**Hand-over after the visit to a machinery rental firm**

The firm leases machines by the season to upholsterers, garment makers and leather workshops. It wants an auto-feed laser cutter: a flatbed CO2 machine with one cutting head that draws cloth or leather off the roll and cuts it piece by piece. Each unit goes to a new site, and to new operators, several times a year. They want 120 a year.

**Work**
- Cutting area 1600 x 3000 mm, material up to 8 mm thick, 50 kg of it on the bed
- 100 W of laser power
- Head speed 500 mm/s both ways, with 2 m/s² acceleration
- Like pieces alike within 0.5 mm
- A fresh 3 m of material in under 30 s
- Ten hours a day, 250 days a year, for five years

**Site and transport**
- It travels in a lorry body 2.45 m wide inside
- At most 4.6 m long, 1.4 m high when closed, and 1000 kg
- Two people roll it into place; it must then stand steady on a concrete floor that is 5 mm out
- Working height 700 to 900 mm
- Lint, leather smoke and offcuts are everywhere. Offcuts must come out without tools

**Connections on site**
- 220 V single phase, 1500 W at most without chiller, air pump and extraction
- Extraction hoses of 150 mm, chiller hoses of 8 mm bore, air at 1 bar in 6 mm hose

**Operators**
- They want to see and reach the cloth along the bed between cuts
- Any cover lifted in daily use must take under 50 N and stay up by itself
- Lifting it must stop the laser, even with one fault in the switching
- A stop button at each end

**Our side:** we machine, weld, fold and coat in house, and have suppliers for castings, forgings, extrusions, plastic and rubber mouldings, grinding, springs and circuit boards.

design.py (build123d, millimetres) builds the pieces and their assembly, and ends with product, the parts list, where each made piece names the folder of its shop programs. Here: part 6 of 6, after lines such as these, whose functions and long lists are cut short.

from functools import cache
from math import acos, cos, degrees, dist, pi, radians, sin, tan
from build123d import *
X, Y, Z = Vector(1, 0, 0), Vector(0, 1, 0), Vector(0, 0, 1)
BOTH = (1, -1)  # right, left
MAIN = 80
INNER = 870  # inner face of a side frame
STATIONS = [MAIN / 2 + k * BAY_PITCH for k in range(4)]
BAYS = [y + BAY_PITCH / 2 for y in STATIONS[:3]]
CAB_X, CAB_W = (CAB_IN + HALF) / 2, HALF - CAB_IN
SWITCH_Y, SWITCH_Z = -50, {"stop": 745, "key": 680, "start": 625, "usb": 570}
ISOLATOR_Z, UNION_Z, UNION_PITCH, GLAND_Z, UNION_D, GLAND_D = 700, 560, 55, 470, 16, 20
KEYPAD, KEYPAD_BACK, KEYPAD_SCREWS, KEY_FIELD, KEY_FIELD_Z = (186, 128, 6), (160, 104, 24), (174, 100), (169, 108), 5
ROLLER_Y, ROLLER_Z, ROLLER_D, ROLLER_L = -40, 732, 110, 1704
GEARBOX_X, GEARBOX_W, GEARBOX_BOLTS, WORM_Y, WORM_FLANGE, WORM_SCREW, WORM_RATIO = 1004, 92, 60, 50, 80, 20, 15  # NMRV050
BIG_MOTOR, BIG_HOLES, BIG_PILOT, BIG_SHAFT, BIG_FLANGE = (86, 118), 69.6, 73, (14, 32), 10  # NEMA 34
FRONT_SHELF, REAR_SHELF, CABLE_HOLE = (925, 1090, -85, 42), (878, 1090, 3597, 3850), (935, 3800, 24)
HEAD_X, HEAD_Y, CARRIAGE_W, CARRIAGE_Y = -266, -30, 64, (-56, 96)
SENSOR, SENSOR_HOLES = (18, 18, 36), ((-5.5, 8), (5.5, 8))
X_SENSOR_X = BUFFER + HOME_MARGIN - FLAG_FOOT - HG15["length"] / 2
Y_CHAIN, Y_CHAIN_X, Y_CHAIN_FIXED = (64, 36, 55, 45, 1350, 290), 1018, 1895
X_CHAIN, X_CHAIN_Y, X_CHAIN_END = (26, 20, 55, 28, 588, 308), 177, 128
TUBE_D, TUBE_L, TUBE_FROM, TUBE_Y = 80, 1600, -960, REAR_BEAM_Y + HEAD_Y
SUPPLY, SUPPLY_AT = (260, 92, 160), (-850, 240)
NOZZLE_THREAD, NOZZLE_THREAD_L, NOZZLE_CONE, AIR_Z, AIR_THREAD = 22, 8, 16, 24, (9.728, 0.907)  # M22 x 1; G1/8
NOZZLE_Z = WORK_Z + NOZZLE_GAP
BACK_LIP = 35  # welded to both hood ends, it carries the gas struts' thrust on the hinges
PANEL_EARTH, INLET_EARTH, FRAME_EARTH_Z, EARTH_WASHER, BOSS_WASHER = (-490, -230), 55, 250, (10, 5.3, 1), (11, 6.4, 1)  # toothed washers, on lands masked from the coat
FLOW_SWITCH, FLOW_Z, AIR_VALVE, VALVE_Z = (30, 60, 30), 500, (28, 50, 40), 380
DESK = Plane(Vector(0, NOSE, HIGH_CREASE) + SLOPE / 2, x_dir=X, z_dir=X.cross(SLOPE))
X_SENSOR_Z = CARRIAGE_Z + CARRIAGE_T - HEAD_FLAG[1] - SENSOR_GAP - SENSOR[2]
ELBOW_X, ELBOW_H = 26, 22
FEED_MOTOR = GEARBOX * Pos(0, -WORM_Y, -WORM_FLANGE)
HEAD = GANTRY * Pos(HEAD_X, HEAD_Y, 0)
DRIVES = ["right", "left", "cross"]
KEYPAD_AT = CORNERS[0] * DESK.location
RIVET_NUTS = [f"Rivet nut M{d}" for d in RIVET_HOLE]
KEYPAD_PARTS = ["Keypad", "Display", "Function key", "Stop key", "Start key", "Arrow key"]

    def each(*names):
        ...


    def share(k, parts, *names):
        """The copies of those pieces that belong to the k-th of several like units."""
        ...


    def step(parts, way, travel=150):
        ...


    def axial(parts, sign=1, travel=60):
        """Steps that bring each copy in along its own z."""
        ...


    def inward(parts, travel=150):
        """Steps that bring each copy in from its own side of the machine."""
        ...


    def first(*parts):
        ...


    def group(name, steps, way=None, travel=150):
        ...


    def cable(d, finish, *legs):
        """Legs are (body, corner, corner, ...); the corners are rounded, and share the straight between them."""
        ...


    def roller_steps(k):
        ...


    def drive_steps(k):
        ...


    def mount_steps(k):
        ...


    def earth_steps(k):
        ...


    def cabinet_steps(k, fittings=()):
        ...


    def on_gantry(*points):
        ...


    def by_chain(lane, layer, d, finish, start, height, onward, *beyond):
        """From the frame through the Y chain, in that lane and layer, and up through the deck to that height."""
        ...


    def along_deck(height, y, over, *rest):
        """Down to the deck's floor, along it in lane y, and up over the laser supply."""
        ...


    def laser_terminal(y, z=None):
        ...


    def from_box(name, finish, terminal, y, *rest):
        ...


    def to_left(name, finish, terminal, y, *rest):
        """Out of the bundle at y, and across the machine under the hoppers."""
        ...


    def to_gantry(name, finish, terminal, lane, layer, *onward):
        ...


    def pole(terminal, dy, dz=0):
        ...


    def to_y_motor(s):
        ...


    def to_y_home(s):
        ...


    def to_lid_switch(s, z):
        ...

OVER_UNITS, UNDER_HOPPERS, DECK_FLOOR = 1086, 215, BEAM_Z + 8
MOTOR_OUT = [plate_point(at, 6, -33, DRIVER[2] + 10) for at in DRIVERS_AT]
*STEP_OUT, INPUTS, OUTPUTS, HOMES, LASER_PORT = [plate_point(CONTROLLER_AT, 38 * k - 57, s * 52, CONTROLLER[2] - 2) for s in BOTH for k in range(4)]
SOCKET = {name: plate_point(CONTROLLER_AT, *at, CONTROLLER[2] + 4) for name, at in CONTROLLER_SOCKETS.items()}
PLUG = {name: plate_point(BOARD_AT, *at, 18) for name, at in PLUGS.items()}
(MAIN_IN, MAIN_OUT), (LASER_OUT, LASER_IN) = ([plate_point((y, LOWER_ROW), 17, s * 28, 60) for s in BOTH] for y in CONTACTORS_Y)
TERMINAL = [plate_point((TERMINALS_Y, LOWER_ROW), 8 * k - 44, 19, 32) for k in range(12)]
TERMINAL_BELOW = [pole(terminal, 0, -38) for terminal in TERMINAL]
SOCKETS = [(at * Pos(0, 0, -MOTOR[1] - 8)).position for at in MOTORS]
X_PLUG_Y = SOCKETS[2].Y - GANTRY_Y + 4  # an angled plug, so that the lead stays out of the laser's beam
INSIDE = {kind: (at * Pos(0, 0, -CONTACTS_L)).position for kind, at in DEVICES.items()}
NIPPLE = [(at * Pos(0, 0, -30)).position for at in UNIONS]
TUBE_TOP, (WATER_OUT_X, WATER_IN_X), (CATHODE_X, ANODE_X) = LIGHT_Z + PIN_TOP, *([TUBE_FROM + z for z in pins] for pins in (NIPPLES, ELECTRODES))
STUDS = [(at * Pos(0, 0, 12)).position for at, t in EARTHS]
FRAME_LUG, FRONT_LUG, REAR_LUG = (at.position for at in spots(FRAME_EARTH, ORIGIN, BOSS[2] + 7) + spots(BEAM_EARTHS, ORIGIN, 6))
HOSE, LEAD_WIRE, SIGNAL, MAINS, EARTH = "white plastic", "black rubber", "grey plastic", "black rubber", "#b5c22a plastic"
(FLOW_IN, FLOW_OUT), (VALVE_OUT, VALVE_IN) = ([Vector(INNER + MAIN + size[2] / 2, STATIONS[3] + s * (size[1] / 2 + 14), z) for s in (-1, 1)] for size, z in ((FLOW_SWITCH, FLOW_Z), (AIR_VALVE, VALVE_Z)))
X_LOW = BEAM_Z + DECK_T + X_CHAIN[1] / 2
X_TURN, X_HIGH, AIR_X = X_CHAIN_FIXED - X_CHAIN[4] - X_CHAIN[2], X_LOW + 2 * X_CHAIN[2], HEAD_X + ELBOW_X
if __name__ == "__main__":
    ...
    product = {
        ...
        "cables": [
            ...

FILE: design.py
            *[cable(3, EARTH, ("frame", FRAME_LUG, (x, STATIONS[3], FRAME_EARTH_Z), (x, STATIONS[3] - 40, 200), (x, p.Y, 200), (1060, p.Y, p.Z), p)) for x, p in zip((1000, 1020), STUDS[2:4])],
            cable(3, EARTH, ("gantry", *on_gantry(laser_terminal(250), laser_terminal(250, 1116), (-700, 250, 1116), (-680, 262, DECK_FLOOR), (900, 262, DECK_FLOOR)), STUDS[5] + Z * 20, STUDS[5])),
            cable(3, EARTH, ("gantry", STUDS[5], STUDS[5] + Z * 66, REAR_LUG + Z * 22, REAR_LUG)),
            cable(3, EARTH, ("gantry", STUDS[5], STUDS[5] + Z * 40, *on_gantry((1055, 260, 1000), (1055, 160, 1015)), FRONT_LUG + Z * 22, FRONT_LUG)),
            cable(3, EARTH, ("gantry", STUDS[5], STUDS[7])),
            cable(3, EARTH, ("gantry", STUDS[7], STUDS[7] - Z * 60), ("lid", STUDS[6] - Z * 60, STUDS[6])),
            from_box("right motor", LEAD_WIRE, MOTOR_OUT[0], 3700, (1010, 3760, 440), (1010, CABLE_HOLE[1], 590), *to_y_motor(1)),
            to_left("left motor", LEAD_WIRE, MOTOR_OUT[1], 3400, (-1020, 3700, UNDER_HOPPERS), (-1020, CABLE_HOLE[1], 440), *to_y_motor(-1)),
            to_left("feed motor", LEAD_WIRE, MOTOR_OUT[3], 1440, (-GEARBOX_X, 130, UNDER_HOPPERS), (-GEARBOX_X, ROLLER_Y - WORM_Y, 440), FEED_MOTOR.position - Z * (BIG_MOTOR[1] + 8)),
            *[to_left(f"damper {k + 1}", SIGNAL, pole(OUTPUTS, 8 * k - 13), across, (-970, across, 540), (-970, y + s * 30, 540)) for k, (y, across, s) in enumerate(zip(BAYS, (1480, 1580, 2700), (1, -1, -1)))],
            from_box("keypad", SIGNAL, SOCKET["keypad"], -80, (1020, -110, 520), (1020, -110, 800), (CAB_X, -75, 835), (KEYPAD_AT * Pos(0, 0, -KEYPAD_BACK[2])).position),
            *[from_box(name, SIGNAL, terminal, 20, (x, SWITCH_Y, 450), (x, SWITCH_Y, SWITCH_Z[name]), INSIDE[name]) for name, terminal, x in (("usb", SOCKET["usb"], 1034), ("start", TERMINAL[5], 1008), ("stop", TERMINAL_BELOW[6], 996))],
            *[cable(3, SIGNAL, ("frame", INSIDE[a] + Z * 6, INSIDE[a] + Vector(-30, 0, 6), INSIDE[b] + Vector(-30, 0, -6), INSIDE[b] - Z * 6)) for a, b in (("start", "key"), ("key", "stop"))],
            to_left("rear stop", SIGNAL, TERMINAL[7], 3260, (-CAB_X, 3660, 300), (-CAB_X, 3840, 480), (-CAB_X, 3840, ISOLATOR_Z), INSIDE["rear stop"]),
            from_box("flow switch", SIGNAL, PLUG["flow switch"], 3540, (1010, STATIONS[3], 450), (1010, STATIONS[3], FLOW_Z), (INNER + MAIN + FLOW_SWITCH[2], STATIONS[3], FLOW_Z)),
            from_box("air valve", SIGNAL, pole(OUTPUTS, 13), 3480, (1040, 3560, 405), (1040, STATIONS[3], VALVE_Z), (INNER + MAIN + AIR_VALVE[2], STATIONS[3], VALVE_Z)),
            from_box("right home", SIGNAL, pole(HOMES, 0), 3670, (1000, 3700, 590), *to_y_home(1)),
            to_left("left home", SIGNAL, pole(HOMES, -12), 3460, (-1035, 3680, 260), (-1000, 3740, 560), *to_y_home(-1)),
            # Water goes in at the tube's far end, and comes back from the output end through the flow switch
            by_chain(-21, 0, 11, HOSE, [NIPPLE[0], (NIPPLE[0].X, 3500, UNION_Z)], 1005, [(Y_CHAIN_X - 21, 300, 1005), (740, TUBE_Y, 1145), (WATER_IN_X, TUBE_Y, 1145), (WATER_IN_X, TUBE_Y, TUBE_TOP)]),
            by_chain(-9.5, 0, 11, HOSE, [FLOW_IN, FLOW_IN - Y * 100], *along_deck(1030, 252, 1145, (-800, 275, 1145), (WATER_OUT_X, TUBE_Y, 1145), (WATER_OUT_X, TUBE_Y, TUBE_TOP))),
            cable(11, HOSE, ("frame", FLOW_OUT, FLOW_OUT + Y * 65, NIPPLE[1] - Y * 65, NIPPLE[1])),
            cable(6, HOSE, ("frame", NIPPLE[2], NIPPLE[2] - Y * 65, VALVE_IN + Y * 65, VALVE_IN)),
            by_chain(-0.5, 0, 6, HOSE, [VALVE_OUT, VALVE_OUT - Y * 50, VALVE_OUT + Vector(0, -110, 85)], 1045,
                     [(880, 197, 1045), (680, 197, X_LOW), (270, 197, X_LOW), (200, X_CHAIN_Y, X_LOW), (X_TURN, X_CHAIN_Y, X_LOW)],
                     ("head", *on_gantry((X_TURN, X_CHAIN_Y, X_HIGH), (HEAD_X + 168, X_CHAIN_Y, X_HIGH), (HEAD_X + 140, 60, 1105), (HEAD_X + 42, HEAD_Y, 1105), (HEAD_X + 42, HEAD_Y, 990))),
                     ("focus", *on_gantry((AIR_X, HEAD_Y, 890), (AIR_X, HEAD_Y, NOZZLE_Z + AIR_Z + ELBOW_H)))),
            to_gantry("laser mains", MAINS, LASER_OUT, 7, -6, *along_deck(1057, 218, 1130, laser_terminal(218, 1130), laser_terminal(218))),
            to_gantry("cross motor", LEAD_WIRE, MOTOR_OUT[2], 7, 6, *along_deck(1057, 227, 1145, (-860, 227, 1145), (SOCKETS[2].X, 110, 1125), (SOCKETS[2].X, X_PLUG_Y, 1125), (SOCKETS[2].X, X_PLUG_Y, SOCKETS[2].Z + 8))),
            to_gantry("laser control", SIGNAL, PLUG["laser"], 14, 6, *along_deck(1069, 235, 1130, laser_terminal(235, 1130), laser_terminal(235))),
            to_gantry("cross home", SIGNAL, pole(HOMES, 12), 19, -6, *along_deck(1069, 207, 1135, (-760, 207, 1135), *[(X_SENSOR_X - x, -SENSOR[1] / 2, z) for x, z in ((34, 1135), (34, X_SENSOR_Z - 24), (0, X_SENSOR_Z - 24), (0, X_SENSOR_Z))])),
            to_gantry("left lid", SIGNAL, PLUG["left lid"], 19, 6, *along_deck(1080, 242, 1142, (-1000, 242, 1142), (-1045, 110, 1115), *to_lid_switch(-1, 1112))),
            to_gantry("right lid", SIGNAL, PLUG["right lid"], 24, -6, 1100, [(1045, 110, 1100), *to_lid_switch(1, 1112)]),
            cable(6, "red rubber", ("gantry", *on_gantry((SUPPLY_AT[0] + SUPPLY[0] / 2, 278, 975), (420, 278, 975), (520, 270, 1128), (ANODE_X, TUBE_Y, 1128), (ANODE_X, TUBE_Y, TUBE_TOP)))),
            cable(4, LEAD_WIRE, ("gantry", *on_gantry(laser_terminal(260), laser_terminal(260, 1128), (CATHODE_X, TUBE_Y, 1128), (CATHODE_X, TUBE_Y, TUBE_TOP)))),
        ],
        # A short belt is endless: it goes on over both pulleys before its motor is slid tight
        "order": [
            *first("Bottom rail left-1"), *step(each("Sill", "Tie"), X), *step(["Bottom rail right-1"], X), *step(each("Post", "Service post"), Z),
            *step(each("End header", "Mid header"), Z, 250), *step(each("Lower baffle"), Z), *step(each("Return bar"), Z), *step(each("Top rail right", "Top rail left"), Z), *step(each("Bed member"), Z),
            *inward(each("Outrigger")), *inward(each("Lower edge rail")), *inward(each("Edge post", "Corner post", "Drive post")), *step(each("Upper edge rail"), Z),
            *step(each("Corner pad"), -Z), *step(share(0, 2, "Base plate", "Door tab") + each("Bearing plate"), -Y), *step(share(1, 2, "Base plate", "Door tab") + each("Fork plate"), Y), *step(each("Take-up fork"), Y),

            *step(each("Front shelf", "Rear shelf"), Z), *step(each("Baffle"), Y, 100), *axial(each("Earth boss")), *axial(each(*RIVET_NUTS, "Cable bush"), travel=30),
            *step(each("Castor", "Castor wheel", "Castor hub"), -Z), *axial(each("Castor screw"), travel=100), *axial(each("Foot nut")), *step(each("Levelling foot"), -Z),
            *[s for k in range(3) for s in group(f"hopper {k + 1}", first(f"Hopper-{k + 1}") + step([f"Hopper end-{k + 1}"], X) + step([f"Outlet end-{k + 1}"], -X) + axial(share(k, 3, "Damper nut")), -X, 2100)],
            *[{"put": each("Hopper packing")[k::2], "path": [100 * Z, -s * 100 * Y, 300 * Z]} for k, s in enumerate(BOTH)], *axial(each("Hopper screw")), *inward(each("Hopper seal"), 300),
            *[{"put": [f"Wear strip-{k + 1}"], "path": [15 * Z, s * 100 * Y, 300 * Z]} for k, s in enumerate(BOTH)], *step(["Wiper-1", "Wiper-3", "Wiper-4"], Y, 100), *step(["Wiper-2"], -Y, 100),
            *step(each("Damper", "Damper blade"), -X, 300), *axial(each("Damper screw"), travel=300),
            *step(each("Support plate"), Z), *axial(each("Support screw")),
            *group("slat grid", first(*each("Slat tie")) + step(each("Slat", "Belt guide"), Z), Z), *axial(each("Tie screw")),
            *group("electrics", first("Backplate-1") + axial(["Box wall-1"]) + axial(["Box wall-2"], travel=150) + axial(each("Standoff"), -1) + axial(each("Unit nut")) + earth_steps(1)
                   + axial(each("Stepper driver", "Controller", "Drive supply", "Logic supply", "Mains filter", "Wire duct", "DIN rail", "Fan", "Interlock board"), travel=150) + axial(each("Fan filter"), travel=150)
                   + axial(each("Unit screw", "Fan screw", "Board screw"), travel=150) + axial(each("Breaker", "Contactor", "Terminal row"), travel=150)
                   + step(each("Rear entry"), Y, 20) + step(each("Front entry"), -Y, 20) + axial(each("Box seal")), X, 250),
            *axial(each("Backplate screw")[1::2], travel=200), *step(each("Cable tray"), Z, 250), *axial(each("Tray screw"), travel=200), *step(each("Tray grommet"), Z, 20), *axial(each("Backplate screw")[::2], travel=200),
            *step(each("Beam shim"), Z), *group("right rail beam", first("Rail beam right-1") + step(share(0, 2, "Beam lug"), -X), Z), *group("left rail beam", first("Rail beam left-1") + step(share(1, 2, "Beam lug"), X), Z),
            *axial(each("Lug screw"), travel=100), *step(each("Edge strip"), Z, 120), *axial(each("Strip screw"), travel=120), *step(each("Y rail"), Z), *axial(each("Y rail screw")),
            *step(share(0, 2, "Y block", "Y block seal"), Y, 1100), *step(share(1, 2, "Y block", "Y block seal"), Y, 1100),
            *step(each("Gantry stop"), Z), *axial(each("Gantry stop screw"), travel=80), *axial(each("Buffer")[:4], travel=10),
            *group("feed drive", first(*each("Gearbox", "Worm wheel", "Worm")) + step(each("Feed motor", "Feed rotor"), -Z) + axial(each("Feed motor screw"), travel=150) + axial(each("Worm screw"))),
            *roller_steps(0), *[{"put": share(k, 2, name), "path": [s * out * X, -200 * Y]} for name, out in (("Flange washer", 2), ("Flange screw", 32)) for k, s in enumerate(BOTH)],
            *roller_steps(1), *step(each("Jack bar"), Y), *axial(each("Jack bar screw")), *axial(each("Jack washer")), *axial(each("Jack nut")), *axial(each("Insert screw"), travel=12),
            {"put": each("Wire belt", "Belt edge"), "in_place": "threaded"},
            *group("torque arm", first("Torque arm-1") + axial(each("Arm bush"), travel=30) + axial(each("Bush sleeve"), -1, 30), -X), *axial(each("Bush washer")), *axial(each("Gearbox screw", "Torque arm screw")),
            *step(["Sensor-1"], -X, 40), *step(["Sensor-2"], X, 40), *axial(each("Sensor screw")[:4]),
            *drive_steps(0), *drive_steps(1), {"put": each("Y belt"), "in_place": "threaded"},
            *step(each("Y chain"), Z, 300), *axial(share(0, 2, "Anchor screw")), *step(each("Y chain loop"), Z, 300),
            *step(each("Belt tongue"), Z), *[s for k in (0, 1) for s in group(f"{DRIVES[k]} foot", first(f"Gantry foot-{k + 1}") + step([f"Striker-{2 * k + 1}"], -Y) + step([f"Striker-{2 * k + 2}"], Y) + axial(share(k, 2, "Striker screw")), Z)],
            *axial(each("Foot screw", "Tongue screw"), travel=80), *inward(each("Y clamp"), 60), *axial(each("Y clamp screw"), travel=100),
            *step(each("Home flag"), Z), *axial(each("Flag screw")), *step(each("Chain arm"), Z, 250), *axial(each("Chain arm screw")), *axial(share(0, 2, "Chain screw"), travel=200),
            *step(each("Front beam", "Rear beam"), Z), *axial(each("Beam screw")), *axial(each("Front beam cap", "Rear beam cap")),
            *group("deck", first("Deck-1") + axial(each("Supply nut")) + earth_steps(6) + step(each("Grommet"), Z, 20) + step(each("X chain"), Z) + axial(share(1, 2, "Anchor screw")), Z), *axial(each("Deck screw"), travel=20),
            *step(each("X rail"), Z), *axial(each("X rail screw")), *step(each("X block", "X block seal"), -X, 900),
            *step(each("End stop"), Z), *axial(each("Stop screw")), *axial(each("Buffer")[4:], travel=10), *step(["Sensor-3"], -Y), *axial(each("Sensor screw")[4:]),
            *drive_steps(2), *mount_steps(0), *mount_steps(1), *mount_steps(2),
            *group("lens unit", first("Lens tube-1") + step(each("Lens seal"), -Z, 30) + step(each("Lens"), -Z, 30) + step(each("Nozzle"), -Z, 30) + axial(each("Air elbow"))),
            *group("head", first("Carriage-1") + step(each("Head flag"), -X) + axial(each("Head flag screw")) + step(["@mount 3"], Z) + step(each("Focus sleeve"), -Z) + axial(each("Sleeve screw"), travel=120) + step(["@lens unit"], -Z) + axial(each("Thumb screw")), Z, 300),
            *axial(each("Carriage screw")), {"put": each("X belt"), "in_place": "threaded"}, *step(each("X clamp"), Y, 60), *axial(each("X clamp screw")),
            *step(each("X chain loop"), Z), *step(each("Chain hanger"), Z), *axial(each("Hanger screw") + share(1, 2, "Chain screw")),
            *[s for k in (0, 1) for s in group(f"stand {k + 1}", first(f"Mirror stand-{k + 1}") + step([f"@mount {k + 1}"], -X) + axial(share(k, 2, "Mount screw")), Z)], *axial(each("Stand screw"), travel=120),
            *step(each("Laser supply"), Z, 250), *axial(each("Supply screw"), travel=200),
            *[s for k in (0, 1) for s in group(f"saddle {k + 1}", first(f"Tube saddle-{k + 1}") + step([f"Saddle bracket-{k + 1}"], X) + axial(share(k, 2, "Saddle screw")), Z)], *axial(each("Bracket screw"), travel=100),
            *group("tube", first("Laser tube-1") + step(["Tube liner-1"], -X, 400) + step(["Tube liner-2"], X, 400), Z), *step(each("Tube cap"), Z), *axial(each("Cap screw", "Electrode boot")),
            *axial(each("Earth washer")[-2:]), *axial(each("Earth screw")),
            *step(each("Hinge stay"), Y, 300), *[{"put": each("Stay screw")[k::2], "path": [12 * Z, s * 15 * X, 100 * Y, 300 * Z]} for k, s in enumerate(BOTH)],
            *group("hood", first("Hood back-1") + step(["Hood end right-1"], X) + step(["Hood end left-1"], -X) + axial(each("Strut pad", "Switch pad", "Hatch nut")) + earth_steps(8)
                   + axial(each("Lid switch", "Hatch cover")) + axial(each("Lid switch screw", "Hatch screw"))),
            {"put": ["@hood"], "path": [BACK_LIP * Z, 700 * Y]},
            *axial(each("Hood screw"), travel=250), *axial(each("Back screw")),
            *group("lid", first("Lid-1") + step(each("Hinge bar"), -Z, 60) + step(each("Lid tube"), -Z, 60) + inward(each("Lid rib"), 60) + axial(each("Strut boss", "Lid magnet")) + axial(each("Lid magnet screw"))
                   + earth_steps(7) + step(each("Window"), Y, 400) + step(each("Gas strut", "Strut rod"), -Z, 200) + axial(each("Strut pin")[:2], travel=30), Z, 300),
            *step(each("Hinge", "Hinge leaf"), Z), *axial(each("Hinge screw")), *[{"put": [pin], "path": [-s * 25 * X, -147 * Y, s * 25 * X, -50 * Z, -300 * Y]} for pin, s in zip(each("Strut pin")[2:], BOTH)],
            *step(each("Flow switch", "Air valve"), Y), *axial(each("Service screw")), *axial(each("Boss washer")), *axial(each("Frame earth screw")),
            *step(each("Bar foot"), Z), *step(each("Infeed bar"), Z), *axial(each("Guide nut")), *axial(each("Bar screw")), *step(each("Infeed guide"), Z), *axial(each("Guide screw")),
            *cabinet_steps(0, step(each(*KEYPAD_PARTS), DESK.z_dir, 60) + axial(each("Keypad screw"), travel=20) + axial(["Stop button-1"] + each("Key switch", "Start button", "USB socket")) + axial(each("Device nut")[:4])),
            *cabinet_steps(1), *cabinet_steps(2, axial(["Stop button-2"]) + axial(["Device nut-5"])),
            *cabinet_steps(3, axial(each("Isolator", "Hose union", "Air union", "Cord gland")) + axial(["Device nut-6"] + each("Union nut", "Gland nut")) + earth_steps(5)),
            *axial(each("Base screw", "Cheek screw")),
            *inward(each("Side channel")[:2]), *inward(each("Side channel")[2:]), *axial(each("Channel screw"), travel=20),
            *axial(each("Magnet")), *axial(each("Door", "Outlet panel"), -1, 200),
            *[s for k in (1, 2, 3) for s in group(f"side panel {k}", first(f"Side panel-{k}") + axial(each("Louvre mat")[k - 1:k]) + earth_steps(k + 1), X, 200)], *axial(each("Panel screw")),
            *[s for k in (1, 2, 3) for s in group(f"drawer {k}", first(f"Scrap drawer-{k}") + step([f"Drawer front-{k}"], -X), -X, 2100)], *axial(each("Flush pull"), -1),
        ],
        "show": [
            {"move": {"y": -1900, "x": -300}, "seconds": 1.6}, {"light": True, "move": {"x": 850}, "seconds": 1.1}, {"move": {"y": -1000, "x": 650}, "seconds": 0.8},
            {"move": {"x": -100}, "seconds": 0.8}, {"move": {"y": -1900, "x": -300}, "seconds": 0.8}, {"move": {"y": 0, "x": 0, "feed": 720}, "seconds": 1.8},
        ],
        "spec": {"size": [2286, 4100, 1206], "grams": 780000, "volts": 220, "watts": 1500,
                 "flows": [{"of": "air", "bar": 1, "in": HEAD.position + Vector(ELBOW_X, 0, NOZZLE_Z + AIR_Z + ELBOW_H - 2), "out": HEAD.position + Z * (NOZZLE_Z + 1), "bore": 2}]},
    }
